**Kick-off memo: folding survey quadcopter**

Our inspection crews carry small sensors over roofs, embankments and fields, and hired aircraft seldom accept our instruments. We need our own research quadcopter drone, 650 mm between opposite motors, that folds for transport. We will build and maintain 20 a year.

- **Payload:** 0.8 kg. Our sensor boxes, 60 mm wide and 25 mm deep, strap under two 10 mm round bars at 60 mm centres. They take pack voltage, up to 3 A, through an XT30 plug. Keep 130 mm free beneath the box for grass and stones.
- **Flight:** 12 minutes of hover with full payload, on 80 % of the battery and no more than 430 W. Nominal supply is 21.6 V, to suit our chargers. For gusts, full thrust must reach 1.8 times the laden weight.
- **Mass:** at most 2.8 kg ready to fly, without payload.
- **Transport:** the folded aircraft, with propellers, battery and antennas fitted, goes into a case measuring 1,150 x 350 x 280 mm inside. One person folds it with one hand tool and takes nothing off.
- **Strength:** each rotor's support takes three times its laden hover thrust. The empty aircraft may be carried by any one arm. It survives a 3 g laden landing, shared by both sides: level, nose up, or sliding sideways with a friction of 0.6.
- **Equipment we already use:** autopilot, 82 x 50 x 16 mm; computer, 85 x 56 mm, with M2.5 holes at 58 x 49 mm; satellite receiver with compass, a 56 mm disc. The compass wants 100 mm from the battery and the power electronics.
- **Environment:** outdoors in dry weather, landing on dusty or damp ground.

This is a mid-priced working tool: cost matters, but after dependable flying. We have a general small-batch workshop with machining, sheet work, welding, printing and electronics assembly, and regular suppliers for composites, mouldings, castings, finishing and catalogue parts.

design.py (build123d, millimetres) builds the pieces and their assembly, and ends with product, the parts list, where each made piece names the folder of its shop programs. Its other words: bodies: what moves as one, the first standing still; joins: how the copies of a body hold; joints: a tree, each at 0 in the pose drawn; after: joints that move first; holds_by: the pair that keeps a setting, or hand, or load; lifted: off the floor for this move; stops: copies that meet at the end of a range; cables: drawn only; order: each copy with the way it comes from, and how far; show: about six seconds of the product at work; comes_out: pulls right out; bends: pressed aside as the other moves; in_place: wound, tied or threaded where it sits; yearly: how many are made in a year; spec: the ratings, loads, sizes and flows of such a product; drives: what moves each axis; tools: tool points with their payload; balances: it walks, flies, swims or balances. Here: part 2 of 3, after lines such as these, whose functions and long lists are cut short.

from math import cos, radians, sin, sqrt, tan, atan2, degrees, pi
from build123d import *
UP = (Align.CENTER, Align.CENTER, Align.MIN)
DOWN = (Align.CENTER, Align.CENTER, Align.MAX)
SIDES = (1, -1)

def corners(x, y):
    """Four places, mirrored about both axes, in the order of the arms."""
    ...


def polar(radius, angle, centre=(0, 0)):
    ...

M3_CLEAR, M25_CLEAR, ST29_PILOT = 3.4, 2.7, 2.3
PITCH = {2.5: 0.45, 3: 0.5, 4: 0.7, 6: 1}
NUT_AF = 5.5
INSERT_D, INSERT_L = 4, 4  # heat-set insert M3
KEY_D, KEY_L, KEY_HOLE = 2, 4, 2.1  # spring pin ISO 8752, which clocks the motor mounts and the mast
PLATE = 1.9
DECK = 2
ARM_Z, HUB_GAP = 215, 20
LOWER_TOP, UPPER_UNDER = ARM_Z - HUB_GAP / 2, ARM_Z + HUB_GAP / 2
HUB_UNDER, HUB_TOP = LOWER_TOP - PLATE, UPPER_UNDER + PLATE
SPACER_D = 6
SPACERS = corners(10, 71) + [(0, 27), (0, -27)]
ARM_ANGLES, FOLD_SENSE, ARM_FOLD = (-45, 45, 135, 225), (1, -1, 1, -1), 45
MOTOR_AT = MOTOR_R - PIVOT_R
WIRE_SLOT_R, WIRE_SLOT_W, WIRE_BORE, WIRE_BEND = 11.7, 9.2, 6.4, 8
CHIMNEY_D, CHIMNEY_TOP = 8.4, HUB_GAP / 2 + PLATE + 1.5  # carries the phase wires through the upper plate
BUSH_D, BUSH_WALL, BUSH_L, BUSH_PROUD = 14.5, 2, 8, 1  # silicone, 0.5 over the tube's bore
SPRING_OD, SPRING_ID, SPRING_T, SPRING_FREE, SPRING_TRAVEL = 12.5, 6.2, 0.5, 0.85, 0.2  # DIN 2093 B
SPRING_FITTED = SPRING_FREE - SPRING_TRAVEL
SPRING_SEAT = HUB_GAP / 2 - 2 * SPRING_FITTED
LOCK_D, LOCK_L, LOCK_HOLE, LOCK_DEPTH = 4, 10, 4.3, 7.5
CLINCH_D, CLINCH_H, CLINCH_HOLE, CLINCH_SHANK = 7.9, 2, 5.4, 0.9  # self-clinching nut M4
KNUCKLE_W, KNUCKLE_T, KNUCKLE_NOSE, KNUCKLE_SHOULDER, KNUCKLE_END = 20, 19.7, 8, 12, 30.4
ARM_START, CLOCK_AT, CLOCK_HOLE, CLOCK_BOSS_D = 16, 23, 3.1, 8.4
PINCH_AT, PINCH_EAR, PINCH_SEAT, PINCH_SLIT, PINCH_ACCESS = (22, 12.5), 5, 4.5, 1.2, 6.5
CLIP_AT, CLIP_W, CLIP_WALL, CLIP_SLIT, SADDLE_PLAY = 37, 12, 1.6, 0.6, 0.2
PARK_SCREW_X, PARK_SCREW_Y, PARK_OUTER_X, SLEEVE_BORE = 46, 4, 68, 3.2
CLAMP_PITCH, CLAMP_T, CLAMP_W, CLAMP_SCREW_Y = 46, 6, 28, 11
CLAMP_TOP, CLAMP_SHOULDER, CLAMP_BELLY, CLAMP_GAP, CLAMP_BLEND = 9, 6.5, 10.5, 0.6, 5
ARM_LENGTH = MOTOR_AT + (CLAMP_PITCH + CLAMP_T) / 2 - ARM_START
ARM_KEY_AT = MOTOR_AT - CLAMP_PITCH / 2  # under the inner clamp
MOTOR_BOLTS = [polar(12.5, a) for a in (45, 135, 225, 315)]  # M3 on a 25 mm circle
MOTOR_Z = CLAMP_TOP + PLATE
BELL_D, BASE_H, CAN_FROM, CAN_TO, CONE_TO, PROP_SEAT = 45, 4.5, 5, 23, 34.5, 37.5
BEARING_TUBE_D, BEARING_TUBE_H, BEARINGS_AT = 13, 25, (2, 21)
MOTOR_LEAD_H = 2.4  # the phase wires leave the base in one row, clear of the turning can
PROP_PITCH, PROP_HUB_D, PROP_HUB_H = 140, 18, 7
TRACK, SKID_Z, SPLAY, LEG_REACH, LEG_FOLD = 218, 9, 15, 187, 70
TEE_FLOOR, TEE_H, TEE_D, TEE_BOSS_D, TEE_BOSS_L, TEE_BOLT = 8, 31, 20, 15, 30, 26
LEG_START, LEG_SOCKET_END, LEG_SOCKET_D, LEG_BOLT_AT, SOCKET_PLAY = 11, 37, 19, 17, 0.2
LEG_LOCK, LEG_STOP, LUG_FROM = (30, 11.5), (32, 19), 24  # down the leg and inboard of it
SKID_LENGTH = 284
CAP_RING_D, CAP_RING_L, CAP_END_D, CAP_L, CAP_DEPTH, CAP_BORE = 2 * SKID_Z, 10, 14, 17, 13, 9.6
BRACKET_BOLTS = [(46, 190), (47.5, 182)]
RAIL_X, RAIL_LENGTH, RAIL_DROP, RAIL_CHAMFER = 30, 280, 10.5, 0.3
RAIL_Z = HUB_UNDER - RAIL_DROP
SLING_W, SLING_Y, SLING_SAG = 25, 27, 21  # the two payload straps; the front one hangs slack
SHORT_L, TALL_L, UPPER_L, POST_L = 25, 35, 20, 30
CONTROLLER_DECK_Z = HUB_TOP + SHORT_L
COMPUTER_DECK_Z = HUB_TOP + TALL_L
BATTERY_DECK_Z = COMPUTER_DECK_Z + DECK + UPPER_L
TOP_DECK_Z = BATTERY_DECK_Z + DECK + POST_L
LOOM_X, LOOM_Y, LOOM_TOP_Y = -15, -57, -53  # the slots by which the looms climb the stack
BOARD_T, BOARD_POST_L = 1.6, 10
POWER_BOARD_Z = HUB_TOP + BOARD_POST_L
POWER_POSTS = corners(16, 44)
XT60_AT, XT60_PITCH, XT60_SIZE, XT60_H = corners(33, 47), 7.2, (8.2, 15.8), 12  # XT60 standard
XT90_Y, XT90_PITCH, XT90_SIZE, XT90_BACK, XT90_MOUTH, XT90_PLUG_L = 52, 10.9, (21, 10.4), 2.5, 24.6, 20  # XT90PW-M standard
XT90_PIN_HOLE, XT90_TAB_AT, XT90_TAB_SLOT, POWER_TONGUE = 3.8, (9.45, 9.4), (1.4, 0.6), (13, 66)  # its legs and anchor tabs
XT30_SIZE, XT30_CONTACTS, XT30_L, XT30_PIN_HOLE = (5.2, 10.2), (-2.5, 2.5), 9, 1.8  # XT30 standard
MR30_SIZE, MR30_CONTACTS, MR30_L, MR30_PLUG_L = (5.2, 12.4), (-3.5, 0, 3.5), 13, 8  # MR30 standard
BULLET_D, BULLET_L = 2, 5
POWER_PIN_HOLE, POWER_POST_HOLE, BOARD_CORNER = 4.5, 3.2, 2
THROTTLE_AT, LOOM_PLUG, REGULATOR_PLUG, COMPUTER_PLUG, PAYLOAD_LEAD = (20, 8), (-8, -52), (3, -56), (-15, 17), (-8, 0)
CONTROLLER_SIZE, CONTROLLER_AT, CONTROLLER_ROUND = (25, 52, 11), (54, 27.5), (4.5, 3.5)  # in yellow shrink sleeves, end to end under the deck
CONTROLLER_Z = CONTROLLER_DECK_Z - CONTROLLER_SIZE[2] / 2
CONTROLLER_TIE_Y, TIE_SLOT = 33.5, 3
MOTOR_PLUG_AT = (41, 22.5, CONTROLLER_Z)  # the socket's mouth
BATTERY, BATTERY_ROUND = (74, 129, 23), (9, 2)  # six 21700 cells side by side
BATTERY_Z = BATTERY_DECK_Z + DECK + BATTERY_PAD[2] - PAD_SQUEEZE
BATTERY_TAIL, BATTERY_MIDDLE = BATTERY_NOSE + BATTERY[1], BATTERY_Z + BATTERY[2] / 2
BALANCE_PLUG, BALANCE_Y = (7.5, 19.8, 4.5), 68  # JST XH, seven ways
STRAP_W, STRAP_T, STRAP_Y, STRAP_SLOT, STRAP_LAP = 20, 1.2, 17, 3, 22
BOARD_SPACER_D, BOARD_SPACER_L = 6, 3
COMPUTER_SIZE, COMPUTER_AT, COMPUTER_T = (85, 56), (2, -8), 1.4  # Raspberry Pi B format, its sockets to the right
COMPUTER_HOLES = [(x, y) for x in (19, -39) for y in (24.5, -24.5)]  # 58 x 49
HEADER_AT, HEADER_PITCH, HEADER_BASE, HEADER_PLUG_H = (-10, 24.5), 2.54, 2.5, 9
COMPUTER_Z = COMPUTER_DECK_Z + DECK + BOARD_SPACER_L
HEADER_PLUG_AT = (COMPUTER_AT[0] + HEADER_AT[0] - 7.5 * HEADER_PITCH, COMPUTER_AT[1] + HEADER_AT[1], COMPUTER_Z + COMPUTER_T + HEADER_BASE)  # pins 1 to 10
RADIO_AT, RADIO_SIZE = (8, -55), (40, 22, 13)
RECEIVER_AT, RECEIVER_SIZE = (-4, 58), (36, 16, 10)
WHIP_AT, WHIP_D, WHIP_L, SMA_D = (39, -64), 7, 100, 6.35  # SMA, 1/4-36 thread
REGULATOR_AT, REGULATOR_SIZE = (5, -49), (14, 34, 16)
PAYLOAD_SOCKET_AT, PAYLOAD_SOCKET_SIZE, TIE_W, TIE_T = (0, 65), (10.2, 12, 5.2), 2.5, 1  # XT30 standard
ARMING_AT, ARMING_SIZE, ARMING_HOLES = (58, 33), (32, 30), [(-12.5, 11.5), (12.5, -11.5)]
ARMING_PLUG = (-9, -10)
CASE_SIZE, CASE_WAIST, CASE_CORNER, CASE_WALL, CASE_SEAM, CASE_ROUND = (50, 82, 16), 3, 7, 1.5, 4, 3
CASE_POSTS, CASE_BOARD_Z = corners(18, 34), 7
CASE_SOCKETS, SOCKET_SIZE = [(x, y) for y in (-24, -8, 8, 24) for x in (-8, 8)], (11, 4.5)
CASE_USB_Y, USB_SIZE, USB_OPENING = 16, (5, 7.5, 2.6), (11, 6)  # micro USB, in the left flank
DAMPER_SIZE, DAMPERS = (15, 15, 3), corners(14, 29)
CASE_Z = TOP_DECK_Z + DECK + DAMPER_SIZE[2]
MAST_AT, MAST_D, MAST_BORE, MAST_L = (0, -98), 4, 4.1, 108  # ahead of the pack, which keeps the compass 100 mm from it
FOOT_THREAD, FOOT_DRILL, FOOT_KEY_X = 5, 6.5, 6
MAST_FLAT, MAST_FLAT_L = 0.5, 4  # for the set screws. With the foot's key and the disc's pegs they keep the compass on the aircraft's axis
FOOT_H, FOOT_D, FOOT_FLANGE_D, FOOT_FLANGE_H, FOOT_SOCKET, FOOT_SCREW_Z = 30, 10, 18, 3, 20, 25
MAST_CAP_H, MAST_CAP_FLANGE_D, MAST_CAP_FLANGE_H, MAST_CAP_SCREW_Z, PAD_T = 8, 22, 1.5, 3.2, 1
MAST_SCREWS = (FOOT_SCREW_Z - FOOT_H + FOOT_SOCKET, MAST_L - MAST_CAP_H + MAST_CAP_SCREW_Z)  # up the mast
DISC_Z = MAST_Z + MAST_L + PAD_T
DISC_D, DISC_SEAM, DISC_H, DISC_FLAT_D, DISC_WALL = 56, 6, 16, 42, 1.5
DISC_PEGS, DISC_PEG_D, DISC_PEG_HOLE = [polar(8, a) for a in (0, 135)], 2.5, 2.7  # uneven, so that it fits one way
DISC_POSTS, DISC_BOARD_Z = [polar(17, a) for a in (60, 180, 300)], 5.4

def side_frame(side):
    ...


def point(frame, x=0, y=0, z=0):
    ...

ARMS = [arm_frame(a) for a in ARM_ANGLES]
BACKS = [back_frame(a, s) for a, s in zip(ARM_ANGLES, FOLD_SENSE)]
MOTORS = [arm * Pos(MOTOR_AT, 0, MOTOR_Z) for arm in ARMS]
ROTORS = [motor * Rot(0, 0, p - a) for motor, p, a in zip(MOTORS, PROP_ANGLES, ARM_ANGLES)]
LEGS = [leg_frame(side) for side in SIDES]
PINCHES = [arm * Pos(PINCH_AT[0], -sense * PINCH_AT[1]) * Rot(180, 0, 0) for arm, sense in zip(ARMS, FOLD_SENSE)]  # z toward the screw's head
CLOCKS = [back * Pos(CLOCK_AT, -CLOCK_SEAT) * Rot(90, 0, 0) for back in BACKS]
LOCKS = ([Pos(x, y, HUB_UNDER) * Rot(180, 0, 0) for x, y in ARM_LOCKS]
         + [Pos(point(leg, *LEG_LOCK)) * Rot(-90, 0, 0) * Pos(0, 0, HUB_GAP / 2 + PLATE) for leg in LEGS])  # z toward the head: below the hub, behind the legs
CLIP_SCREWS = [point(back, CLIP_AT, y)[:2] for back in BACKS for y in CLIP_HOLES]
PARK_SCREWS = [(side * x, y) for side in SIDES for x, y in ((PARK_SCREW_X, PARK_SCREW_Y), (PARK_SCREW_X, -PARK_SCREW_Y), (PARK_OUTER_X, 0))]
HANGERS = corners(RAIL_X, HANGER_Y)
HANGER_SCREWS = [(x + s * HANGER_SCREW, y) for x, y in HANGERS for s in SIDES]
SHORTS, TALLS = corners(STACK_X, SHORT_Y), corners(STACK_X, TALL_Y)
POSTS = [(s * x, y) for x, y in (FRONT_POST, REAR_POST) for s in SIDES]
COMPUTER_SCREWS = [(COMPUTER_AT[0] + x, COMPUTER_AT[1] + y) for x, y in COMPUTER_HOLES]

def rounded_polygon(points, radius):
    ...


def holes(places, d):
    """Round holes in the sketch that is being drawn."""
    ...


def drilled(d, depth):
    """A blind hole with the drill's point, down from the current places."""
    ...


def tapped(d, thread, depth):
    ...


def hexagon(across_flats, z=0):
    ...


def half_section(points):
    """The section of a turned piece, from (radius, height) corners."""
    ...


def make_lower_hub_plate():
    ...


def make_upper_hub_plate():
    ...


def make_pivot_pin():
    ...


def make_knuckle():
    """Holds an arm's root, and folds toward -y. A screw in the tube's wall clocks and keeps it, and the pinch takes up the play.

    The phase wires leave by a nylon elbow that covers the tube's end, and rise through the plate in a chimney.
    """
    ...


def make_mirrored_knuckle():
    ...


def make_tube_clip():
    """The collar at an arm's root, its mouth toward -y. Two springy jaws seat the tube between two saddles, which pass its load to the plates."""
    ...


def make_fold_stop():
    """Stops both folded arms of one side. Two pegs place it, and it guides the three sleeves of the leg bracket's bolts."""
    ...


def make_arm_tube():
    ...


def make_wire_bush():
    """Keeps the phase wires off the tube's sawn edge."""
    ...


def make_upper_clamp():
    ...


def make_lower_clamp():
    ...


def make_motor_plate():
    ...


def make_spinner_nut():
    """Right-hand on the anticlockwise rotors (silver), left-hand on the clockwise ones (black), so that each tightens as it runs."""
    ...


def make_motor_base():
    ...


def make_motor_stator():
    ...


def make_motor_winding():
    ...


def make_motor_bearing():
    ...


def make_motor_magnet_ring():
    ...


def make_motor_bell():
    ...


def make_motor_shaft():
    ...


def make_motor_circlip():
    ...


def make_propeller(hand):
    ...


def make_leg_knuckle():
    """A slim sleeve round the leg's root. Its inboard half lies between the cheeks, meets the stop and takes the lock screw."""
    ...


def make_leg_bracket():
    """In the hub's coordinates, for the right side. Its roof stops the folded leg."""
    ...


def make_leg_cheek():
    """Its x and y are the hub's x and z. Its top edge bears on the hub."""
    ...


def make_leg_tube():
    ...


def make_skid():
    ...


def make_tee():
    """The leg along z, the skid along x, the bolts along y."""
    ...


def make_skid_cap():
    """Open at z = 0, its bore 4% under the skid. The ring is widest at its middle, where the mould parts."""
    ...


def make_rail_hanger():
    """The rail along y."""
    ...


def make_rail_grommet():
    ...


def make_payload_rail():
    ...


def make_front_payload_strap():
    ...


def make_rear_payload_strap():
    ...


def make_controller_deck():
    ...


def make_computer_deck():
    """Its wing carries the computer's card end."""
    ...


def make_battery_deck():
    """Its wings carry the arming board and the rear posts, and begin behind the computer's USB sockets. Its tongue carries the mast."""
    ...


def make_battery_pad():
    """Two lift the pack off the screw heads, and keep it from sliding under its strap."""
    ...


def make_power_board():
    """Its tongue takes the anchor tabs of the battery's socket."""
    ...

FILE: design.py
def make_arming_board():
    with BuildPart() as board:
        with BuildSketch():
            RectangleRounded(*ARMING_SIZE, BOARD_CORNER)
            holes(ARMING_HOLES, M25_CLEAR)
        extrude(amount=BOARD_T)
    return board.part


def make_board_spacer():
    with BuildPart() as spacer:
        Cylinder(BOARD_SPACER_D / 2, BOARD_SPACER_L, align=UP)
        Hole(M25_CLEAR / 2)
    return spacer.part


# Autopilot

def case_outline(inset, z):
    x, y = CASE_SIZE[0] / 2 - inset, CASE_SIZE[1] / 2 - inset
    flank, corner = 26, CASE_CORNER - inset
    with BuildSketch(Plane.XY.offset(z), mode=Mode.PRIVATE) as sketch:
        RectangleRounded(2 * x, 2 * y, corner)
        waist = (flank ** 2 + CASE_WAIST ** 2) / (2 * CASE_WAIST)
        with Locations(*[(s * (CASE_SIZE[0] / 2 - CASE_WAIST + waist), 0) for s in SIDES]):
            Circle(waist + inset, mode=Mode.SUBTRACT)
    return sketch.sketch


def board_posts(places, d, start, end):
    """The posts between which a case holds its board."""
    with Locations(*[(x, y, start) for x, y in places]):
        Cylinder(d / 2, end - start, align=UP)


def make_autopilot_base():
    with BuildPart() as base:
        extrude(case_outline(0, 0), CASE_SEAM - 0.2)
        extrude(case_outline(CASE_WALL, CASE_WALL), CASE_SEAM, mode=Mode.SUBTRACT)
        board_posts(CASE_POSTS, 6, CASE_WALL, CASE_BOARD_Z)
    return base.part


def make_autopilot_cover():
    height = CASE_SIZE[2]
    with BuildPart() as cover:
        extrude(case_outline(0, CASE_SEAM), height - CASE_SEAM)
        fillet(cover.edges().group_by(Axis.Z)[-1], CASE_ROUND)
        extrude(case_outline(CASE_WALL, CASE_SEAM), height - CASE_SEAM - CASE_WALL - 0.3, mode=Mode.SUBTRACT)
        board_posts(CASE_POSTS, 5, CASE_BOARD_Z + BOARD_T, height - 1)
        with Locations(*[(x, y, height) for x, y in CASE_SOCKETS]):
            Box(SOCKET_SIZE[0] + 1, SOCKET_SIZE[1] + 1, 6, mode=Mode.SUBTRACT)
        with Locations((0, 0, height)):
            Cylinder(2, 6, mode=Mode.SUBTRACT)  # shows the status lamp and vents the barometer
        with BuildSketch(Plane.YZ):
            with Locations((CASE_USB_Y, CASE_BOARD_Z + BOARD_T + USB_SIZE[2] / 2)):
                RectangleRounded(*USB_OPENING, 1.5)
        extrude(amount=-CASE_SIZE[0], mode=Mode.SUBTRACT)
    return cover.part


def make_autopilot_board():
    with BuildPart() as board:
        with BuildSketch(Plane.XY.offset(CASE_BOARD_Z)):
            add(case_outline(CASE_WALL + 0.5, 0))
        extrude(amount=BOARD_T)
        with Locations(*[(x, y, CASE_BOARD_Z + BOARD_T) for x, y in CASE_SOCKETS]):
            Box(*SOCKET_SIZE, CASE_SIZE[2] - CASE_BOARD_Z - BOARD_T, align=UP)  # plugged sockets
        with Locations((0, 0, CASE_BOARD_Z)):
            Box(14, 14, 1.5, align=DOWN)  # processor
            with Locations((0, 20), (0, -20), (10, -20)):
                Box(5, 5, 1.2, align=DOWN)  # inertial sensors and barometer
        with Locations((0, 0, CASE_BOARD_Z + BOARD_T)):
            Box(5, 5, 1.6, align=UP)  # status lamp
        with Locations((CASE_WAIST + CASE_WALL + (USB_SIZE[0] - CASE_SIZE[0]) / 2, CASE_USB_Y, CASE_BOARD_Z + BOARD_T + USB_SIZE[2] / 2)):
            Box(*USB_SIZE)
            with Locations((-1, 0, 0)):
                Box(*(size - 0.6 for size in USB_SIZE), mode=Mode.SUBTRACT)
    return board.part


def make_damper():
    with BuildPart() as damper:
        extrude(rounded_polygon(corners(DAMPER_SIZE[0] / 2, DAMPER_SIZE[1] / 2), 2), DAMPER_SIZE[2])
    return damper.part


# Mast, and the satellite antenna, a bought unit

def set_screw_hole(z):
    with Locations((0, 0, z)):
        Cylinder(1.5, FOOT_D, rotation=(-90, 0, 0), align=UP, mode=Mode.SUBTRACT)


def make_mast_foot():
    with BuildPart() as foot:
        revolve(half_section([(0, 0), (FOOT_FLANGE_D / 2, 0), (FOOT_FLANGE_D / 2, FOOT_FLANGE_H - 1), (FOOT_D / 2, FOOT_FLANGE_H + 2),
                              (FOOT_D / 2, FOOT_H - 0.5), (FOOT_D / 2 - 0.5, FOOT_H), (0, FOOT_H)]), Axis.Z)
        with Locations((0, 0, FOOT_H)):
            drilled(MAST_BORE, FOOT_SOCKET)
        with Locations(Rot(180, 0, 0)):
            tapped(3, FOOT_THREAD, FOOT_DRILL)
        with Locations(Pos(FOOT_KEY_X, 0) * Rot(180, 0, 0)):
            drilled(KEY_D, KEY_L - DECK)
        set_screw_hole(FOOT_SCREW_Z)
    return foot.part


def make_mast():
    with BuildPart() as mast:
        Cylinder(MAST_D / 2, MAST_L, align=UP)
        with Locations(*[(0, MAST_D / 2, z) for z in MAST_SCREWS]):
            Box(MAST_D, 2 * MAST_FLAT, MAST_FLAT_L, mode=Mode.SUBTRACT)
    return mast.part


def make_mast_cap():
    under = MAST_CAP_H - MAST_CAP_FLANGE_H
    with BuildPart() as cap:
        revolve(half_section([(0, 0), (FOOT_D / 2 - 0.5, 0), (FOOT_D / 2, 0.5), (FOOT_D / 2, under - 0.5), (FOOT_D / 2 + 0.5, under),
                              (MAST_CAP_FLANGE_D / 2, under), (MAST_CAP_FLANGE_D / 2, MAST_CAP_H), (0, MAST_CAP_H)]), Axis.Z)
        Hole(MAST_BORE / 2)
        with Locations(*DISC_PEGS):
            Hole(DISC_PEG_HOLE / 2)
        set_screw_hole(MAST_CAP_SCREW_Z)
    return cap.part


def make_antenna_pad():
    with BuildPart() as pad:
        Cylinder(MAST_CAP_FLANGE_D / 2, PAD_T, align=UP)
        with Locations(*DISC_PEGS):
            Hole(DISC_PEG_HOLE / 2)
    return pad.part


def make_antenna_base():
    rim, flat, seam = DISC_D / 2, DISC_FLAT_D / 2, DISC_SEAM - 0.2
    with BuildPart() as base:
        with BuildSketch(Plane.XZ):
            with BuildLine():
                Polyline((flat, DISC_WALL), (0, DISC_WALL), (0, 0), (flat, 0))
                RadiusArc((flat, 0), (rim, seam), -7.5)
                Line((rim, seam), (rim - DISC_WALL, seam))
                RadiusArc((rim - DISC_WALL, seam), (flat, DISC_WALL), 6)
            make_face()
        revolve(axis=Axis.Z)
        board_posts(DISC_POSTS, 6, DISC_WALL, DISC_BOARD_Z)
        with Locations(*DISC_PEGS):
            Cylinder(DISC_PEG_D / 2, PAD_T + MAST_CAP_FLANGE_H, align=DOWN)
        chamfer(base.edges().group_by(Axis.Z)[0], 0.3)
        with Locations((rim, 0, seam)):
            Box(12, 2.8, 7.6, mode=Mode.SUBTRACT)  # grips the cable's sheath
    return base.part


def make_antenna_dome():
    rim, rise = DISC_D / 2, DISC_H - DISC_SEAM
    with BuildPart() as dome:
        with BuildSketch(Plane.XZ):
            with Locations((0, DISC_SEAM)):
                Ellipse(rim, rise)
                Ellipse(rim - DISC_WALL, rise - DISC_WALL, mode=Mode.SUBTRACT)
                Rectangle(rim, rise, align=(Align.MIN, Align.MIN), mode=Mode.INTERSECT)
        revolve(axis=Axis.Z)
        board_posts(DISC_POSTS, 4.8, DISC_BOARD_Z + 1.2, DISC_H - 3)
    return dome.part


def make_satellite_receiver():
    with BuildPart() as module:
        with BuildSketch(Plane.XY.offset(DISC_BOARD_Z)):
            Circle(22)
        extrude(amount=1.2)
        with Locations((0, 0, DISC_BOARD_Z + 1.2)):
            Box(20, 20, 4, align=UP)  # ceramic patch
        with Locations((0, 0, DISC_BOARD_Z)):
            Box(12, 16, 2.4, align=DOWN)  # receiver
            with Locations((15, 0)):
                Box(4, 9, 3.2, align=DOWN)  # socket
    return module.part


# Bought equipment

def block(size, radius):
    with BuildPart() as part:
        Box(*size, align=UP)
        fillet(part.edges(), radius)
    return part.part


def sleeved(size, along, rounds):
    """A flat unit in a shrink sleeve, about its middle: well rounded on the edges along one axis, less at its two ends."""
    with BuildPart() as unit:
        Box(*size)
        fillet(unit.edges().filter_by(along), rounds[0])
        fillet([edge for face in unit.faces().filter_by(along) for edge in face.edges()], rounds[1])
    return unit.part


def make_battery():
    return sleeved(BATTERY, Axis.X, BATTERY_ROUND)


def make_balance_plug():
    with BuildPart() as plug:
        Box(*BALANCE_PLUG, align=UP)
        with Locations((BALANCE_PLUG[0] / 2, 0, BALANCE_PLUG[2] / 2)):
            with GridLocations(0, 2.5, 1, 7):
                Box(8, 1, 1, mode=Mode.SUBTRACT)
    return plug.part


def make_battery_strap():
    """Over the pack and under its deck, about the pack's middle. It closes on the left flank, where a hand reaches it."""
    top, height = BATTERY[2] / 2, BATTERY_Z + BATTERY[2] - BATTERY_DECK_Z
    with BuildPart() as strap:
        with BuildSketch(Plane.XZ):
            with Locations((0, top - height / 2)):
                RectangleRounded(BATTERY[0] + 2 * STRAP_T, height + 2 * STRAP_T, BATTERY_ROUND[1] + STRAP_T)
                RectangleRounded(BATTERY[0], height, BATTERY_ROUND[1], mode=Mode.SUBTRACT)
            with Locations((-BATTERY[0] / 2 - STRAP_T, top - BATTERY_ROUND[1])):
                Rectangle(STRAP_T, STRAP_LAP, align=(Align.MAX, Align.MAX))
        extrude(amount=STRAP_W / 2, both=True)
    return strap.part


def make_speed_controller():
    """Its supply end is at +y, and the motor's socket is soldered into its flank at -x."""
    mouth = Pos(MOTOR_PLUG_AT[0] - CONTROLLER_AT[0], MOTOR_PLUG_AT[1] - CONTROLLER_AT[1]) * Rot(0, -90, 0)
    with BuildPart() as controller:
        add(sleeved(CONTROLLER_SIZE, Axis.Y, CONTROLLER_ROUND))
        with Locations(mouth):
            Box(*MR30_SIZE, MR30_L, align=DOWN, mode=Mode.SUBTRACT)
    return controller.part


def keyed_shell(size, inset=0, z=0, cut=2.4):
    """The section of an XT plug: two cut corners let it in one way only."""
    x, y = size[0] / 2 - inset, size[1] / 2 - inset
    with BuildSketch(Plane.XY.offset(z), mode=Mode.PRIVATE) as sketch:
        Polygon((x, y), (-x, y), (-x, cut - y), (cut - x, -y), (x - cut, -y), (x, cut - y), align=None)
    return sketch.sketch


def make_xt60_socket():
    with BuildPart() as socket:
        extrude(keyed_shell(XT60_SIZE), XT60_H)
        extrude(keyed_shell(XT60_SIZE, 0.9, XT60_H), -7, mode=Mode.SUBTRACT)
        with Locations(*[(0, s * XT60_PITCH / 2) for s in SIDES]):
            Cylinder(POWER_PIN_HOLE / 2 - 0.1, 3, align=DOWN)
            Cylinder(1.75, XT60_H - 1, align=UP)
    return socket.part


def make_xt60_plug():
    with BuildPart() as plug:
        extrude(keyed_shell(XT60_SIZE, 0, XT60_H), XT60_H - 1)
        extrude(keyed_shell(XT60_SIZE, 1, XT60_H), -6.8)
        with Locations(*[(0, s * XT60_PITCH / 2) for s in SIDES]):
            Cylinder(1.74, XT60_H, align=UP, mode=Mode.SUBTRACT)
    return plug.part


def xt90_frame(y):
    """Looking along the battery plug, which lies flat and points to +y."""
    return Plane((0, y, XT90_SIZE[1] / 2), (0, 0, 1), (0, 1, 0)).location


def make_xt90_socket():
    with BuildPart() as socket:
        extrude(xt90_frame(-XT90_BACK) * keyed_shell(XT90_SIZE[::-1]), XT90_BACK + XT90_MOUTH)
        extrude(xt90_frame(XT90_MOUTH) * keyed_shell(XT90_SIZE[::-1], 1), -10, mode=Mode.SUBTRACT)
        with Locations(*[(s * XT90_PITCH / 2, 0) for s in SIDES]):
            Cylinder(XT90_PIN_HOLE / 2 - 0.1, 3, align=DOWN)
            with Locations(xt90_frame(0)):
                Cylinder(2.25, XT90_MOUTH - 1, align=UP)
        with Locations(*[(s * XT90_TAB_AT[0], XT90_TAB_AT[1]) for s in SIDES]):
            Box(0.4, 1, 6)  # anchor tabs
    return socket.part


def make_xt90_plug():
    """All of its grip stands behind the standoffs and the three lower decks."""
    with BuildPart() as plug:
        extrude(xt90_frame(XT90_MOUTH) * keyed_shell(XT90_SIZE[::-1]), XT90_PLUG_L)
        extrude(xt90_frame(XT90_MOUTH) * keyed_shell(XT90_SIZE[::-1], 1.1), -9.8)
        with Locations(*[Pos(s * XT90_PITCH / 2, 0) * xt90_frame(0) for s in SIDES]):
            Cylinder(2.24, XT90_MOUTH, align=UP, mode=Mode.SUBTRACT)
    return plug.part


def make_bullet_socket(size, contacts, length, legs=0):
    """The live half of an XT30 or MR30 pair, its mouth at z = 0."""
    with BuildPart() as socket:
        extrude(keyed_shell(size, cut=1.2), -length)
        with Locations(*[(0, y) for y in contacts]):
            Cylinder(BULLET_D / 2 - 0.01, BULLET_L + 0.5, align=DOWN, mode=Mode.SUBTRACT)
        if legs:
            with Locations(*[(0, y, -length) for y in contacts]):
                Cylinder(XT30_PIN_HOLE / 2 - 0.1, legs, align=DOWN)
    return socket.part


def make_bullet_plug(size, contacts, length):
    with BuildPart() as plug:
        extrude(keyed_shell(size, cut=1.2), length)
        with Locations(*[(0, y) for y in contacts]):
            Cylinder(BULLET_D / 2, BULLET_L, align=DOWN)
    return plug.part


def make_payload_socket():
    with BuildPart() as socket:  # XT30
        Box(*PAYLOAD_SOCKET_SIZE, align=UP)
        with Locations(*[(y, PAYLOAD_SOCKET_SIZE[1] / 2, PAYLOAD_SOCKET_SIZE[2] / 2) for y in XT30_CONTACTS]):
            Cylinder(1, 14, rotation=(90, 0, 0), mode=Mode.SUBTRACT)
    return socket.part


def cable_tie(width, height, radius=0):
    """Round a unit and the plate that it lies on, whose far face is z = 0. radius: the unit's corners."""
    with BuildPart() as tie:
        with BuildSketch(Plane.XZ):
            for grow, mode in ((TIE_T, Mode.ADD), (0, Mode.SUBTRACT)):
                with BuildSketch(mode=mode) as loop:
                    with Locations((0, -height / 2)):
                        Rectangle(width + 2 * grow, height + 2 * grow)
                    if radius + grow:
                        fillet(loop.vertices().group_by(Axis.Y)[0], radius + grow)
                    if grow:
                        fillet(loop.vertices().group_by(Axis.Y)[-1], grow)
        extrude(amount=TIE_W / 2, both=True)
        Box(4.5, 4.5, 3.5, align=UP)  # ratchet head
    return tie.part


def make_socket_tie():
    return cable_tie(PAYLOAD_SOCKET_SIZE[0], PAYLOAD_SOCKET_SIZE[2] + PLATE)


def make_controller_tie():
    return cable_tie(CONTROLLER_SIZE[0], CONTROLLER_SIZE[2] + DECK, CONTROLLER_ROUND[0])


def make_regulator():
    return block(REGULATOR_SIZE, 3)


def make_telemetry_radio():
    return block(RADIO_SIZE, 1.5)


def make_control_receiver():
    with BuildPart() as receiver:
        add(block(RECEIVER_SIZE, 1))
        with Locations((-RECEIVER_SIZE[0] / 2, 0, RECEIVER_SIZE[2] / 2)):
            with Locations(*[(0, y * 2.54, z * 2.54) for y in range(-2, 3) for z in (-1, 0, 1)]):
                Box(10, 0.64, 0.64)  # servo pins
    return receiver.part


def make_computer():
    """The USB sockets stand beside the battery deck, and the card comes out at the other end."""
    mouth = COMPUTER_SIZE[0] / 2 + 2.5
    with BuildPart() as computer:
        with BuildSketch():
            RectangleRounded(*COMPUTER_SIZE, 3)
            holes(COMPUTER_HOLES, M25_CLEAR)
        extrude(amount=COMPUTER_T)
        with Locations((-COMPUTER_SIZE[0] / 2 + 5, 0)):
            Box(15, 11, 1.4, align=DOWN)  # memory card
        with Locations((0, 0, COMPUTER_T)):
            with Locations((mouth, -19), (mouth, -1)):
                Box(17.5, 14.5, 16, align=(Align.MAX, Align.CENTER, Align.MIN))  # USB sockets
                with Locations((0, 0, 4), (0, 0, 12.3)):
                    Box(18, 12.5, 5.1, mode=Mode.SUBTRACT)
            with Locations((mouth, 17.75)):
                Box(21.5, 16, 13.5, align=(Align.MAX, Align.CENTER, Align.MIN))  # network socket
                with Locations((0, 0, 7)):
                    Box(24, 11.9, 8.4, mode=Mode.SUBTRACT)
            with Locations((-13, 4)):
                Box(15, 15, 6, align=UP)  # processor with its heat sink
            with Locations((3, 4)):
                Box(10, 14, 1.2, align=UP)  # memory
            with Locations(HEADER_AT):
                Box(20 * HEADER_PITCH, 2 * HEADER_PITCH, HEADER_BASE, align=UP)
                with GridLocations(HEADER_PITCH, HEADER_PITCH, 20, 2):
                    Box(0.64, 0.64, HEADER_BASE + 6, align=UP)
    return computer.part


def make_header_plug():
    with BuildPart() as plug:  # low crimp housing with side entry, 2 x 5 ways
        Box(5 * HEADER_PITCH, 2 * HEADER_PITCH, HEADER_PLUG_H, align=UP)
        with GridLocations(HEADER_PITCH, HEADER_PITCH, 5, 2):
            Box(0.62, 0.62, 7, align=UP, mode=Mode.SUBTRACT)
    return plug.part


def make_antenna_socket():
    with BuildPart() as socket:  # right-angle SMA bulkhead jack
        Box(8, 8, 7, align=DOWN)
        Cylinder(SMA_D / 2, 9, align=UP)
        with Locations((0, -5, -4)):
            Cylinder(1.6, 6, rotation=(90, 0, 0))
    return socket.part


def make_antenna_socket_nut():
    with BuildPart() as nut:
        extrude(hexagon(8), 2)
        Hole(SMA_D / 2)
    return nut.part


def make_whip_antenna():
    with BuildPart() as whip:
        with BuildSketch(Plane.XZ) as section:
            Polygon((0, 5), (SMA_D / 2, 5), (SMA_D / 2, 0), (WHIP_D / 2 + 0.8, 0), (WHIP_D / 2 + 0.8, 9), (WHIP_D / 2 + 0.2, 11), (WHIP_D / 2 - 0.3, WHIP_L), (0, WHIP_L), align=None)
            fillet(section.vertices().group_by(Axis.Y)[-1].sort_by(Axis.X)[-1], 2.5)
        revolve(axis=Axis.Z)
    return whip.part


# Fasteners

def shank(d, length):
    """Half a screw's shank, from its tip up to the head."""
    return [(0, -length), (0.38 * d, -length), (d / 2, 0.12 * d - length), (d / 2, 0)]


def make_cap_screw(d, length):
    head, key = {2.5: (4.5, 2), 3: (5.5, 2.5)}[d]
    with BuildPart() as screw:
        revolve(half_section(shank(d, length) + [(head / 2, 0), (head / 2, 0.9 * d), (head / 2 - 0.08 * d, d), (0, d)]), Axis.Z)
        extrude(hexagon(key, d), -0.55 * d, mode=Mode.SUBTRACT)
    return screw.part


def make_button_screw(length, d=3):
    head, height, key = {3: (5.7, 1.65, 2), 4: (7.6, 2.2, 2.5)}[d]
    dome = [(r * head / 2, h * height) for r, h in ((1, 0), (1, 0.15), (0.91, 0.4), (0.67, 0.79), (0.42, 1), (0, 1))]
    with BuildPart() as screw:
        revolve(half_section(shank(d, length) + dome), Axis.Z)
        extrude(hexagon(key, height), -0.63 * height, mode=Mode.SUBTRACT)
    return screw.part


def make_tapping_screw(length):
    d, head, height = 2.9, 5.5, 2.4
    with BuildPart() as screw:
        revolve(half_section([(0, -length), (0.1 * d, -length), (d / 2, 0.8 * d - length), (d / 2, 0), (head / 2, 0), (head / 2, 0.58 * height), (head / 3, height), (0, height)]), Axis.Z)
        with Locations((0, 0, height), Pos(0, 0, height) * Rot(0, 0, 90)):
            Box(0.5 * head, 0.2 * d, height, mode=Mode.SUBTRACT)
    return screw.part


def make_set_screw():
    with BuildPart() as screw:  # M3 x 3
        revolve(half_section(shank(3, 3) + [(0, 0)]), Axis.Z)
        extrude(hexagon(1.5), -1.2, mode=Mode.SUBTRACT)
    return screw.part


def make_lock_nut():
    with BuildPart() as nut:  # M3
        extrude(hexagon(NUT_AF), 2.4)
        with Locations((0, 0, 2.4)):
            Cone(2.6, 2.2, 1.6, align=UP)
        Hole(1.5)
    return nut.part


def make_insert():
    with BuildPart() as insert:  # M3
        Cylinder(INSERT_D / 2, INSERT_L, align=DOWN)
        Hole(1.5)
    return insert.part


def make_spring_pin():
    with BuildPart() as pin:
        Cylinder(KEY_D / 2, KEY_L, align=UP)
        chamfer(pin.edges().filter_by(GeomType.CIRCLE), 0.2)
        Hole(KEY_D / 2 - 0.4)
        Box(KEY_D, 0.24, KEY_L, align=(Align.MIN, Align.CENTER, Align.MIN), mode=Mode.SUBTRACT)
    return pin.part


def make_clinch_nut():
    with BuildPart() as nut:  # M4
        Cylinder(CLINCH_D / 2, CLINCH_H, align=UP)
        Cylinder(CLINCH_HOLE / 2, CLINCH_SHANK, align=DOWN)
        Hole(LOCK_D / 2)
    return nut.part


def make_disc_spring():
    """As fitted, under its free height: 235 N."""
    with BuildPart() as disc:
        revolve(half_section([(SPRING_OD / 2, 0), (SPRING_OD / 2, SPRING_T), (SPRING_ID / 2, SPRING_FITTED), (SPRING_ID / 2, SPRING_FITTED - SPRING_T)]), Axis.Z)
    return disc.part


def make_round_spacer(length, bore=3):
    with BuildPart() as spacer:  # M3, threaded right through, or plain with a wider bore
        Cylinder(SPACER_D / 2, length, align=UP)
        chamfer(spacer.edges().filter_by(GeomType.CIRCLE), 0.2)
        Hole(bore / 2)
    return spacer.part


def make_small_nut():
    with BuildPart() as nut:  # M2.5
        extrude(hexagon(5), 2)
        Hole(1.25)
    return nut.part


def standoff_depth(length, stud):
    return 6 if stud else min(8, length / 2)


def make_standoff(length, stud=0):
    with BuildPart() as standoff:  # M3
        Cylinder(0.59 * NUT_AF, length, align=UP)
        chamfer(standoff.edges().filter_by(GeomType.CIRCLE), 0.08 * NUT_AF)
        with BuildSketch():
            RegularPolygon(NUT_AF / 2, 6, major_radius=False, rotation=30)
        extrude(amount=length, mode=Mode.INTERSECT)
        with Locations((0, 0, length)):
            Cylinder(1.5, standoff_depth(length, stud), align=DOWN, mode=Mode.SUBTRACT)
        if stud:
            Cylinder(1.5 - 0.65 * PITCH[3], 1.5 * PITCH[3], align=DOWN)  # undercut
            with Locations((0, 0, -1.5 * PITCH[3])):
                Cylinder(1.5, stud - 1.5 * PITCH[3], align=DOWN)
            chamfer(standoff.edges().group_by(Axis.Z)[0], 0.6 * PITCH[3])
        else:
            Cylinder(1.5, standoff_depth(length, stud), align=UP, mode=Mode.SUBTRACT)
    return standoff.part


# Wiring

def cable(d, finish, points, bodies=()):
    """A cable through points; bodies names those that carry its first points, and the rest lie on the frame."""
    way = [Vector(p) for p in points]
    heads = [((b - a).normalized() if (b - a).length else Vector()) + ((c - b).normalized() if (c - b).length else Vector())
             for a, b, c in zip(way[:1] + way, way, way[1:] + way[-1:])]
    on = list(bodies) + ["frame"] * (len(way) - len(bodies))
    return {"d": d, "finish": finish, "through": [[body, list(p), list(h.normalized())] for body, p, h in zip(on, way, heads)]}


def bundle(d, finishes, points, bodies=(), across=(0, 0, 1), flat_start=False):
    """Wires that lie side by side along one way. With a flat start, three begin in one row and then gather."""
    centre = cable(d, "", points)["through"]
    reach, side, frames = 0.52 * d / sin(pi / len(finishes)), Vector(across), []
    for _, place, heading in centre:
        heading = Vector(heading)
        side = (side - heading * side.dot(heading)).normalized()
        frames.append((Vector(place), side, heading.cross(side)))
    wires = []
    for k, finish in enumerate(finishes):
        u, v = polar(reach, 360 * k / len(finishes))
        offsets = [a * u + b * v for _, a, b in frames]
        if flat_start:
            offsets[0] = frames[0][2] * 2 * v
        wires.append(cable(d, finish, [p + offset for (p, _, _), offset in zip(frames, offsets)], bodies))
    return wires


def phase_wires(k):
    """From a motor's base round the outer clamp, down the tube, up through the knuckle and into the plug at its controller."""
    if FOLD_SENSE[k] > 0:
        loop = [(0, -20, MOTOR_Z + MOTOR_LEAD_H), (0, -26.5, 11), (1.5, -30, 3), (7, -29, -6), (19, -25, -12), (32, -18, -11.5), (39.5, -9, -7)]
    else:  # on the side that it folds to, the loop keeps clear of the neighbouring motor
        loop = [(11.5, -16.5, MOTOR_Z + MOTOR_LEAD_H), (16, -22.5, 11.5), (23, -27.5, 6), (31, -26.5, -3), (38, -19, -8), (40.5, -9.5, -6.5)]
    loop += [(36, -2, -1.5), (26, 0, 0), (10, 0, 0)]
    elbow = [(WIRE_SLOT_R + WIRE_BEND * (1 - sin(radians(a))), 0, WIRE_BEND * (1 - cos(radians(a))) - 1) for a in (0, 45, 90)]
    root = [(150, 0, 0), (50, 0, -0.5), (26, 0, -1), *elbow, (WIRE_SLOT_R, 0, CHIMNEY_TOP)]
    on_arm = [point(ARMS[k], MOTOR_AT + x, y, z) for x, y, z in loop] + [point(ARMS[k], *p) for p in root]
    sx, sy = corners(1, 1)[k]
    back = (MOTOR_PLUG_AT[0] - MR30_PLUG_L, *MOTOR_PLUG_AT[1:])
    on_hub = [(31.2, 32.6, 234), (25.5, 32.5, 240.5), (21, 28.8, 245), (22.5, 23.7, 246.3), (28, *back[1:]), back]
    return bundle(2.3, [BLACK] * 3, on_arm + [(sx * x, sy * y, z) for x, y, z in on_hub], [f"arm {k + 1}"] * len(on_arm), flat_start=True)


def controller_leads(k):
    """Supply from the XT60 plug over the deck, and throttle from the power board under the controller."""
    sx, sy = corners(1, 1)[k]
    end, z = CONTROLLER_AT[1] + CONTROLLER_SIZE[1] / 2, CONTROLLER_Z
    plus = [(37.1, 50.6, 258.5), (42.8, 52.6, 259), (46.5, 58, 259.8), (48.6, 65, 258), (50.5, 68.5, 252.5), (52, 65.5, z + 0.8), (53, 59, z - 0.4), (53, end, z)]
    minus = [(37.1, 43.4, 258.5), (46, 44, 258.5), (54, 48.5, 259.5), (58, 58, 260), (59, 65.5, 258), (59, 69, 252.5), (58, 66, z + 0.8), (57, 59, z - 0.4), (57, end, z)]
    throttle = [(60, end, z), (60.5, 58, z - 0.5), (64, 62, 240), (65.5, 57, 233), (66, 44, 232.5), (59, 28, 233), (46, 15, 233.5), (34, 9, 236), (26, 8, 240), (*THROTTLE_AT, 240)]
    return [cable(d, finish, [(sx * x, sy * y, z) for x, y, z in way]) for d, finish, way in ((2.8, RED, plus), (2.8, BLACK, minus), (1.3, WHITE, throttle))]


def to_autopilot(socket, lane):
    """Up in front of the battery in one of five lanes, through the top deck and over the case into a socket."""
    (x, y), top = CASE_SOCKETS[socket], CASE_Z + CASE_SIZE[2]
    x, lane_x, lane_y = x + (lane - 2) * 1.2, -13 + 2.6 * lane, LOOM_Y + 5.6 - 2.6 * lane
    return [(LOOM_X, lane_y, BATTERY_DECK_Z + 1), ((LOOM_X + lane_x) / 2, (lane_y + LOOM_TOP_Y) / 2, 301), (lane_x, LOOM_TOP_Y, TOP_DECK_Z + 1), (lane_x, -50.5, 331),
            (lane_x, -42, top + 3 + lane / 2), (x, y - 8, top + 6 + lane / 3), (x, y - 2, top + 4.5), (x, y, top)]


def from_below(lane):
    """Through the controller deck and the computer deck."""
    y = LOOM_Y + 5.6 - 2.6 * lane
    return [(-13, y, CONTROLLER_DECK_Z + 1), (-19, y, COMPUTER_DECK_Z + 1), (-18, y, 273)]


RED, BLACK, WHITE, YELLOW = (f"{colour} rubber" for colour in ("#b82626", "black", "white", "#d8b830"))

def wiring():
    power, case_top, disc = POWER_BOARD_Z + BOARD_T, CASE_Z + CASE_SIZE[2], Pos(*MAST_AT, DISC_Z)
    header = Pos(*HEADER_PLUG_AT) * Pos(0, 0, 6)  # its wires run in to their contacts on the pins
    wires = [wire for k in range(4) for wire in phase_wires(k) + controller_leads(k)]
    for s, finish in zip(SIDES, (RED, BLACK)):  # the battery's leads
        x, back, z = s * XT90_PITCH / 2, XT90_Y + XT90_MOUTH + XT90_PLUG_L, power + XT90_SIZE[1] / 2
        wires.append(cable(5.5, finish, [(s * 14, BATTERY_TAIL, BATTERY_MIDDLE), (s * 14, 93, BATTERY_MIDDLE - 0.5), (s * 12, 112, 289), (s * 9, 120, 270), (s * 6.5, 115, 252), (x, back + 6, z + 0.6), (x, back, z)]))
    balance = Pos((BATTERY[0] + BALANCE_PLUG[2]) / 2, BALANCE_Y, BATTERY_MIDDLE)
    wires.append(cable(2.5, WHITE, [(26, BATTERY_TAIL, BATTERY_MIDDLE), (27, 91, 300), (35, 97, 299), (43, 92, 295), (42.5, 80, 289.6), (40.5, 71, 290), point(balance, z=-BALANCE_PLUG[0] / 2)]))  # balance lead
    wires += bundle(1.5, [RED, BLACK], [(*REGULATOR_PLUG, power + 1.5), (3, -62, power + 1), (3.5, -66.5, 236), (4.5, -65.5, 231), (6, -60.5, 226.5), (6.5, -58, 221)], across=(1, 0, 0))  # regulator's supply
    for lane, finish in ((3, RED), (4, BLACK)):  # 5 V to the autopilot
        x = -4 + 1.8 * lane
        wires.append(cable(1.5, finish, [(x, -55, 221), (x - 1.5, -56, 226), (x - 8, -60.5 - lane / 2, 233), (x - 13.5, -60 - lane / 2, 244)] + from_below(lane) + to_autopilot(1, lane)))
    wires.append(cable(2, WHITE, [(*LOOM_PLUG, power + 1.5), (-10, -51.6, power + 7)] + from_below(0) + to_autopilot(0, 0)))  # throttles, voltage and current
    wires.append(cable(1.8, BLACK, [(-12, -56.6, 268), (-15, -56.6, 270), (-16.2, -56.6, 276)] + to_autopilot(3, 2)))  # telemetry radio
    wires.append(cable(1.8, YELLOW, [point(header, 2 * HEADER_PITCH), point(header, 2 * HEADER_PITCH, -8), (-21, -20, 277.5), (-18.5, -43, 277), (-15.7, -52, 279)] + to_autopilot(2, 1)))  # computer's serial line
    wires += bundle(1.5, [RED, BLACK], [(*COMPUTER_PLUG, power + 1.5), (-15.5, 17.5, 247), (-21, 21, 253), (-32, 26, 257), (-42, 27, 262), (-47.5, 23, 269), (-45, 17.5, 275.5),
                                        point(header, -11), point(header, -HEADER_PITCH)], across=(0, 1, 0))  # 5 V to the computer
    wires.append(cable(1.8, BLACK, [(14, 58, 269), (22, 58.5, 269), (36, 63, 272), (46, 68, 283), (49, 68, 301), (46.5, 66, 319), (35, 55, 333), (17, 39, case_top + 5), (9, 28, case_top + 4), (8, 24, case_top)]))  # control receiver
    wires += bundle(0.8, [RED, BLACK, BLACK, BLACK, BLACK], [(ARMING_AT[0] + ARMING_PLUG[0], ARMING_AT[1] + ARMING_PLUG[1], 292), (49, 23, 299), (46, 22, 318), (36, 17, 335), (21, 11, case_top + 5),
                                                            (11, 8, case_top + 4), (8, 8, case_top)], across=(0, 1, 0))  # arming board
    wires.append(cable(3, BLACK, [point(disc, 17, 0, 3.7), point(disc, 27, 0, 3.7), point(disc, 33, 2.5, 0), point(disc, 32, 8, -9), (21, -80, 384), (14, -75, 370), (10, -66, 358),
                                  (6, -50, 350), (0, -22, case_top + 10),
                                  (-4, -5, case_top + 9), (-7.5, 5.5, case_top + 5), (-8, 8, case_top)]))  # satellite receiver
    wires.append(cable(1.8, BLACK, [(WHIP_AT[0], WHIP_AT[1] - 8, CONTROLLER_DECK_Z - 4), (38.5, -77, 250), (35, -80, 257), (31.5, -76, 266), (32.3, -67, 271), (32, -60, 271), (28, -55, 271)]))  # coaxial lead
    inlet = (PAYLOAD_SOCKET_AT[0], PAYLOAD_SOCKET_AT[1] - PAYLOAD_SOCKET_SIZE[1] / 2, LOWER_TOP + PAYLOAD_SOCKET_SIZE[2] / 2)
    wires += bundle(1.8, [RED, BLACK], [(*PAYLOAD_LEAD, POWER_BOARD_Z - 2 * XT30_L), (-8, 0.6, 215), (-8, 5, 209.8), (-8, 13, 208), (-7.5, 27, inlet[2]), (-3, 43, inlet[2]), (0, 53, inlet[2]), inlet],
                    across=(1, 0, 0))  # payload supply
    return wires


def named(piece, *numbers):
    return [f"{piece}-{n}" for n in numbers]


def span(piece, first, count):
    return named(piece, *range(first, first + count))


if __name__ == "__main__":
    FLIP, ALONG_X, ALONG_Y = Rot(180, 0, 0), Rot(0, 90, 0), Rot(-90, 0, 0)
    TEES = [leg * Pos(LEG_REACH, 0, 0) * Rot(0, -90, 0) for leg in LEGS]
    CLIPS = [frame * Pos(CLIP_AT, 0, 0) for frame in BACKS]
    CLAMPS = [arm * Pos(MOTOR_AT + s * CLAMP_PITCH / 2, 0, 0) for arm in ARMS for s in SIDES]
    BLUE_CLAMPS, ORANGE_CLAMPS = CLAMPS[0:2] + CLAMPS[4:6], CLAMPS[2:4] + CLAMPS[6:8]
    CHEEK_BOLTS = [side_frame(side) * Pos(x, 0, z) * Rot(side * 90, 0, 0) for side in SIDES for x, z in BRACKET_BOLTS]
    TEE_BOLTS = [tee * Pos(0, 0, z) * ALONG_Y for tee in TEES for z in (0, TEE_BOLT)]
    OUTSIDE = HUB_GAP / 2 + PLATE
    HINGES = ARMS + LEGS
    LEG_STOPS = [leg * Pos(*LEG_STOP) for leg in LEGS]
    LEG_BOLTS = [leg * Pos(LEG_BOLT_AT, 0) * Rot(90, 0, 0) for leg in LEGS]
    SPRINGS = [Pos(0, 0, SPRING_SEAT), Pos(0, 0, HUB_GAP / 2) * FLIP]  # in series, bore to bore
    DISC = Pos(*MAST_AT, DISC_Z)
    CASE = Pos(0, 0, CASE_Z)
    ARMING_Z = BATTERY_DECK_Z + DECK + BOARD_SPACER_L
    XT60S = [Pos(x, y, POWER_BOARD_Z + BOARD_T) * Rot(0, 0, 0 if y > 0 else 180) for x, y in XT60_AT]
    XT90 = Pos(0, XT90_Y, POWER_BOARD_Z + BOARD_T)
    XT30 = Pos(*PAYLOAD_LEAD, POWER_BOARD_Z - XT30_L) * Rot(0, 180, 0)  # its keyed end is minus, and lies on the board's ground pad at -y
    MR30S = [Pos(x, y, MOTOR_PLUG_AT[2]) * Rot(0, -90 if x > 0 else 90, 0) for x, y in corners(*MOTOR_PLUG_AT[:2])]
    CONTROLLERS = [Pos(x, y, CONTROLLER_Z) * Rot(0 if y > 0 else 180, 0 if x > 0 else 180, 0) for x, y in corners(*CONTROLLER_AT)]

    hub_spacer, deck_post, tube_clip, fold_stop = make_round_spacer(HUB_GAP), make_round_spacer(POST_L), make_tube_clip(), make_fold_stop()
    knuckle, mirrored_knuckle, leg_knuckle = make_knuckle(), make_mirrored_knuckle(), make_leg_knuckle()
    arm_tube, upper_clamp, lower_clamp, motor_plate, spinner_nut = make_arm_tube(), make_upper_clamp(), make_lower_clamp(), make_motor_plate(), make_spinner_nut()
    motor_base, motor_stator, motor_winding, motor_bearing = make_motor_base(), make_motor_stator(), make_motor_winding(), make_motor_bearing()
    motor_magnet_ring, motor_bell, motor_shaft, motor_circlip = make_motor_magnet_ring(), make_motor_bell(), make_motor_shaft(), make_motor_circlip()
    propeller_ccw, propeller_cw = make_propeller(1), make_propeller(-1)
    leg_bracket, leg_cheek, leg_tube, skid, tee, skid_cap = make_leg_bracket(), make_leg_cheek(), make_leg_tube(), make_skid(), make_tee(), make_skid_cap()
    rail_hanger, rail_grommet, payload_rail = make_rail_hanger(), make_rail_grommet(), make_payload_rail()
    controller_tie, speed_controller, xt60_socket, xt60_plug = make_controller_tie(), make_speed_controller(), make_xt60_socket(), make_xt60_plug()
    mr30_socket, mr30_plug = make_bullet_socket(MR30_SIZE, MR30_CONTACTS, MR30_L), make_bullet_plug(MR30_SIZE, MR30_CONTACTS, MR30_PLUG_L)
    board_spacer, damper, battery_pad = make_board_spacer(), make_damper(), make_battery_pad()
    short_standoff, tall_standoff, upper_standoff, board_post = make_standoff(SHORT_L), make_standoff(TALL_L), make_standoff(UPPER_L, 6), make_standoff(BOARD_POST_L)
    button, motor_screw, pinch_screw, tee_bolt, long_bolt = make_button_screw(6), make_cap_screw(3, 6), make_cap_screw(3, 14), make_button_screw(25), make_button_screw(30)
    clamp_screw, board_screw, clip_screw = make_cap_screw(2.5, 16), make_cap_screw(2.5, 10), make_tapping_screw(9.5)
    set_screw, lock_nut, small_nut, bolt_sleeve, wire_bush = make_set_screw(), make_lock_nut(), make_small_nut(), make_round_spacer(HUB_GAP, SLEEVE_BORE), make_wire_bush()
    pivot_pin, disc_spring, insert, spring_pin = make_pivot_pin(), make_disc_spring(), make_insert(), make_spring_pin()
    lock_screw, clinch_nut = make_button_screw(LOCK_L, LOCK_D), make_clinch_nut()

    assembly = Compound(children=[
        Pos(0, 0, HUB_UNDER) * make_lower_hub_plate(),  # Lower hub plate-1
        Pos(0, 0, UPPER_UNDER) * make_upper_hub_plate(),  # Upper hub plate-1
        *[Pos(x, y, LOWER_TOP) * hub_spacer for x, y in SPACERS],  # Hub spacer
        *[Pos(x, y, HUB_UNDER) * FLIP * button for x, y in SPACERS],  # Hub screw with thread lock
        *[Pos(x, y, HUB_TOP) * button for x, y in SPACERS],  # Hub screw with thread lock
        *[hinge * Pos(0, 0, -HUB_GAP / 2) * pivot_pin for hinge in HINGES],  # Pivot pin
        *[hinge * layer * disc_spring for layer in SPRINGS for hinge in HINGES],  # Disc spring
        *[hinge * face * Pos(0, 0, OUTSIDE) * button for face in (FLIP, Pos()) for hinge in HINGES],  # Pivot screw with thread lock
        *[frame * clinch_nut for frame in LOCKS],  # Clinch nut
        *[frame * Pos(0, 0, CLINCH_H) * lock_screw for frame in LOCKS],  # Lock screw with thread lock patch
        *[arm * mirrored_knuckle for arm in ARMS[0::2]],  # Mirrored knuckle
        *[arm * knuckle for arm in ARMS[1::2]],  # Knuckle
        *[frame * insert for frame in CLOCKS],  # Knuckle insert
        *[frame * button for frame in CLOCKS],  # Clocking screw with thread lock
        *[frame * Pos(0, 0, PINCH_SEAT) * pinch_screw for frame in PINCHES],  # Pinch screw
        *[frame * Pos(0, 0, -PINCH_SEAT) * FLIP * lock_nut for frame in PINCHES],  # Lock nut
        *[frame * tube_clip for frame in CLIPS],  # Tube clip
        *[Pos(x, y, HUB_UNDER) * FLIP * clip_screw for x, y in CLIP_SCREWS],  # Clip screw
        *[Pos(x, y, HUB_TOP) * clip_screw for x, y in CLIP_SCREWS],  # Clip screw
        *[Pos(0, 0, ARM_Z) * side_frame(side) * fold_stop for side in SIDES],  # Fold stop
        *[Pos(x, y, LOWER_TOP) * bolt_sleeve for x, y in PARK_SCREWS],  # Bolt sleeve
        *[Pos(x, y, HUB_TOP) * long_bolt for x, y in PARK_SCREWS],  # Bracket bolt
        *[arm * Pos(ARM_START, 0, 0) * ALONG_X * arm_tube for arm in ARMS],  # Arm tube
        *[arm * Pos(ARM_START + ARM_LENGTH + BUSH_PROUD - BUSH_L, 0, 0) * ALONG_X * wire_bush for arm in ARMS],  # Wire bush
        *[frame * upper_clamp for frame in BLUE_CLAMPS],  # Blue upper clamp
        *[frame * lower_clamp for frame in BLUE_CLAMPS],  # Blue lower clamp
        *[frame * upper_clamp for frame in ORANGE_CLAMPS],  # Orange upper clamp
        *[frame * lower_clamp for frame in ORANGE_CLAMPS],  # Orange lower clamp
        *[frame * Pos(0, s * CLAMP_SCREW_Y, MOTOR_Z) * clamp_screw for frame in CLAMPS for s in SIDES],  # Clamp screw
        *[arm * Pos(ARM_KEY_AT, 0, -CLAMP_BELLY) * spring_pin for arm in ARMS],  # Spring pin
        *[motor * Pos(0, 0, -PLATE) * motor_plate for motor in MOTORS],  # Motor plate
        *[motor * Pos(x, y, -PLATE) * FLIP * motor_screw for motor in MOTORS for x, y in MOTOR_BOLTS],  # Motor screw with thread lock
        *[motor * motor_base for motor in MOTORS],  # Motor base
        *[motor * motor_stator for motor in MOTORS],  # Motor stator
        *[motor * motor_winding for motor in MOTORS],  # Motor winding
        *[motor * Pos(0, 0, z) * motor_bearing for motor in MOTORS for z in BEARINGS_AT],  # Motor bearing
        *[rotor * motor_magnet_ring for rotor in ROTORS],  # Motor magnet ring
        *[rotor * motor_bell for rotor in ROTORS],  # Motor bell
        *[rotor * motor_shaft for rotor in ROTORS],  # Motor shaft
        *[rotor * motor_circlip for rotor in ROTORS],  # Motor circlip
        *[rotor * Pos(0, 0, PROP_SEAT) * propeller_ccw for rotor in ROTORS[0::2]],  # Propeller CCW
        *[rotor * Pos(0, 0, PROP_SEAT) * propeller_cw for rotor in ROTORS[1::2]],  # Propeller CW
        *[rotor * Pos(0, 0, PROP_SEAT + PROP_HUB_H) * spinner_nut for rotor in ROTORS[0::2]],  # Silver spinner nut
        *[rotor * Pos(0, 0, PROP_SEAT + PROP_HUB_H) * spinner_nut for rotor in ROTORS[1::2]],  # Black spinner nut
        *[side_frame(side) * leg_bracket for side in SIDES],  # Leg bracket
        *[side_frame(side) * Pos(0, y, 0) * Rot(90, 0, 0) * leg_cheek for side in SIDES for y in (-HUB_GAP / 2, OUTSIDE)],  # Leg cheek
        *[frame * Pos(0, 0, OUTSIDE) * long_bolt for frame in CHEEK_BOLTS],  # Bracket bolt
        *[frame * FLIP * Pos(0, 0, OUTSIDE) * lock_nut for frame in CHEEK_BOLTS],  # Lock nut
        *[frame * Pos(0, 0, -HUB_GAP / 2) * hub_spacer for frame in LEG_STOPS],  # Leg stop
        *[frame * face * Pos(0, 0, OUTSIDE) * button for face in (FLIP, Pos()) for frame in LEG_STOPS],  # Stop screw with thread lock
        *[leg * leg_knuckle for leg in LEGS],  # Leg knuckle
        *[leg * Pos(LEG_START, 0, 0) * ALONG_X * leg_tube for leg in LEGS],  # Leg tube
        *[frame * tee for frame in TEES],  # Tee
        *[frame * Pos(0, 0, TEE_D / 2 + 0.2) * tee_bolt for frame in TEE_BOLTS],  # Tee bolt
        *[frame * FLIP * Pos(0, 0, TEE_D / 2 + 0.2) * lock_nut for frame in TEE_BOLTS],  # Lock nut
        *[frame * Pos(0, 0, KNUCKLE_W / 2 + 0.2) * tee_bolt for frame in LEG_BOLTS],  # Leg bolt
        *[frame * FLIP * Pos(0, 0, KNUCKLE_W / 2 + 0.2) * lock_nut for frame in LEG_BOLTS],  # Lock nut
        *[frame * Pos(-SKID_LENGTH / 2, 0, 0) * ALONG_X * skid for frame in TEES],  # Skid
        *[frame * Rot(0, s * 90, 0) * Pos(0, 0, SKID_LENGTH / 2 - CAP_DEPTH) * skid_cap for frame in TEES for s in SIDES],  # Skid cap
        *[Pos(x, y, RAIL_Z) * rail_hanger for x, y in HANGERS],  # Rail hanger
        *[Pos(x, y, RAIL_Z) * ALONG_Y * rail_grommet for x, y in HANGERS],  # Rail grommet
        *[Pos(x, y, LOWER_TOP) * button for x, y in HANGER_SCREWS],  # Hub screw with thread lock
        *[Pos(side * RAIL_X, -RAIL_LENGTH / 2, RAIL_Z) * ALONG_Y * payload_rail for side in SIDES],  # Payload rail
        Pos(0, -SLING_Y, RAIL_Z) * make_front_payload_strap(),  # Front payload strap-1
        Pos(0, SLING_Y, RAIL_Z) * make_rear_payload_strap(),  # Rear payload strap-1
        Pos(*PAYLOAD_SOCKET_AT, LOWER_TOP) * make_payload_socket(),  # Payload socket-1
        Pos(*PAYLOAD_SOCKET_AT, HUB_UNDER) * FLIP * make_socket_tie(),  # Socket tie-1
        Pos(*REGULATOR_AT, LOWER_TOP) * make_regulator(),  # Autopilot regulator-1
        *[Pos(x, y, HUB_TOP) * short_standoff for x, y in SHORTS],  # Short standoff
        *[Pos(x, y, HUB_TOP) * tall_standoff for x, y in TALLS],  # Tall standoff
        *[Pos(x, y, HUB_TOP) * board_post for x, y in POWER_POSTS],  # Board post
        *[Pos(x, y, UPPER_UNDER) * FLIP * button for x, y in SHORTS + TALLS + POWER_POSTS],  # Deck screw
        Pos(0, 0, POWER_BOARD_Z) * make_power_board(),  # Power board-1
        *[Pos(x, y, POWER_BOARD_Z + BOARD_T) * button for x, y in POWER_POSTS],  # Deck screw
        *[frame * xt60_socket for frame in XT60S],  # XT60 socket
        *[frame * xt60_plug for frame in XT60S],  # XT60 plug
        XT90 * make_xt90_socket(),  # XT90 socket-1
        XT90 * make_xt90_plug(),  # XT90 plug-1
        XT30 * make_bullet_socket(XT30_SIZE, XT30_CONTACTS, XT30_L, legs=3),  # XT30 socket-1
        XT30 * make_bullet_plug(XT30_SIZE, XT30_CONTACTS, XT30_L),  # XT30 plug-1
        Pos(0, 0, CONTROLLER_DECK_Z) * make_controller_deck(),  # Controller deck-1
        *[Pos(x, y, CONTROLLER_DECK_Z + DECK) * button for x, y in SHORTS],  # Deck screw
        *[frame * speed_controller for frame in CONTROLLERS],  # Speed controller
        *[Pos(x, y, CONTROLLER_DECK_Z + DECK) * controller_tie for x, y in corners(CONTROLLER_AT[0], CONTROLLER_TIE_Y)],  # Controller tie
        *[frame * mr30_socket for frame in MR30S],  # MR30 socket
        *[frame * mr30_plug for frame in MR30S],  # MR30 plug
        Pos(*WHIP_AT, CONTROLLER_DECK_Z) * make_antenna_socket(),  # Antenna socket-1
        Pos(*WHIP_AT, CONTROLLER_DECK_Z + DECK) * make_antenna_socket_nut(),  # Antenna socket nut-1
        Pos(*WHIP_AT, CONTROLLER_DECK_Z + DECK + 2) * make_whip_antenna(),  # Whip antenna-1
        Pos(0, 0, COMPUTER_DECK_Z) * make_computer_deck(),  # Computer deck-1
        Pos(*COMPUTER_AT, COMPUTER_Z) * make_computer(),  # Companion computer-1
        Pos(*HEADER_PLUG_AT) * make_header_plug(),  # Header plug-1
        *[Pos(x, y, COMPUTER_DECK_Z + DECK) * board_spacer for x, y in COMPUTER_SCREWS],  # Board spacer
        *[Pos(x, y, COMPUTER_Z + COMPUTER_T) * board_screw for x, y in COMPUTER_SCREWS],  # Board screw
        *[Pos(x, y, COMPUTER_DECK_Z) * FLIP * small_nut for x, y in COMPUTER_SCREWS],  # Board nut
        Pos(*RADIO_AT, COMPUTER_DECK_Z + DECK) * make_telemetry_radio(),  # Telemetry radio-1
        Pos(*RECEIVER_AT, COMPUTER_DECK_Z + DECK) * make_control_receiver(),  # Control receiver-1
        *[Pos(x, y, COMPUTER_DECK_Z + DECK) * upper_standoff for x, y in TALLS],  # Upper standoff
        Pos(0, 0, BATTERY_DECK_Z) * make_battery_deck(),  # Battery deck-1
        *[Pos(x, y, BATTERY_DECK_Z + DECK) * button for x, y in TALLS],  # Deck screw
        *[Pos(x, y, BATTERY_DECK_Z + DECK) * deck_post for x, y in POSTS],  # Deck post
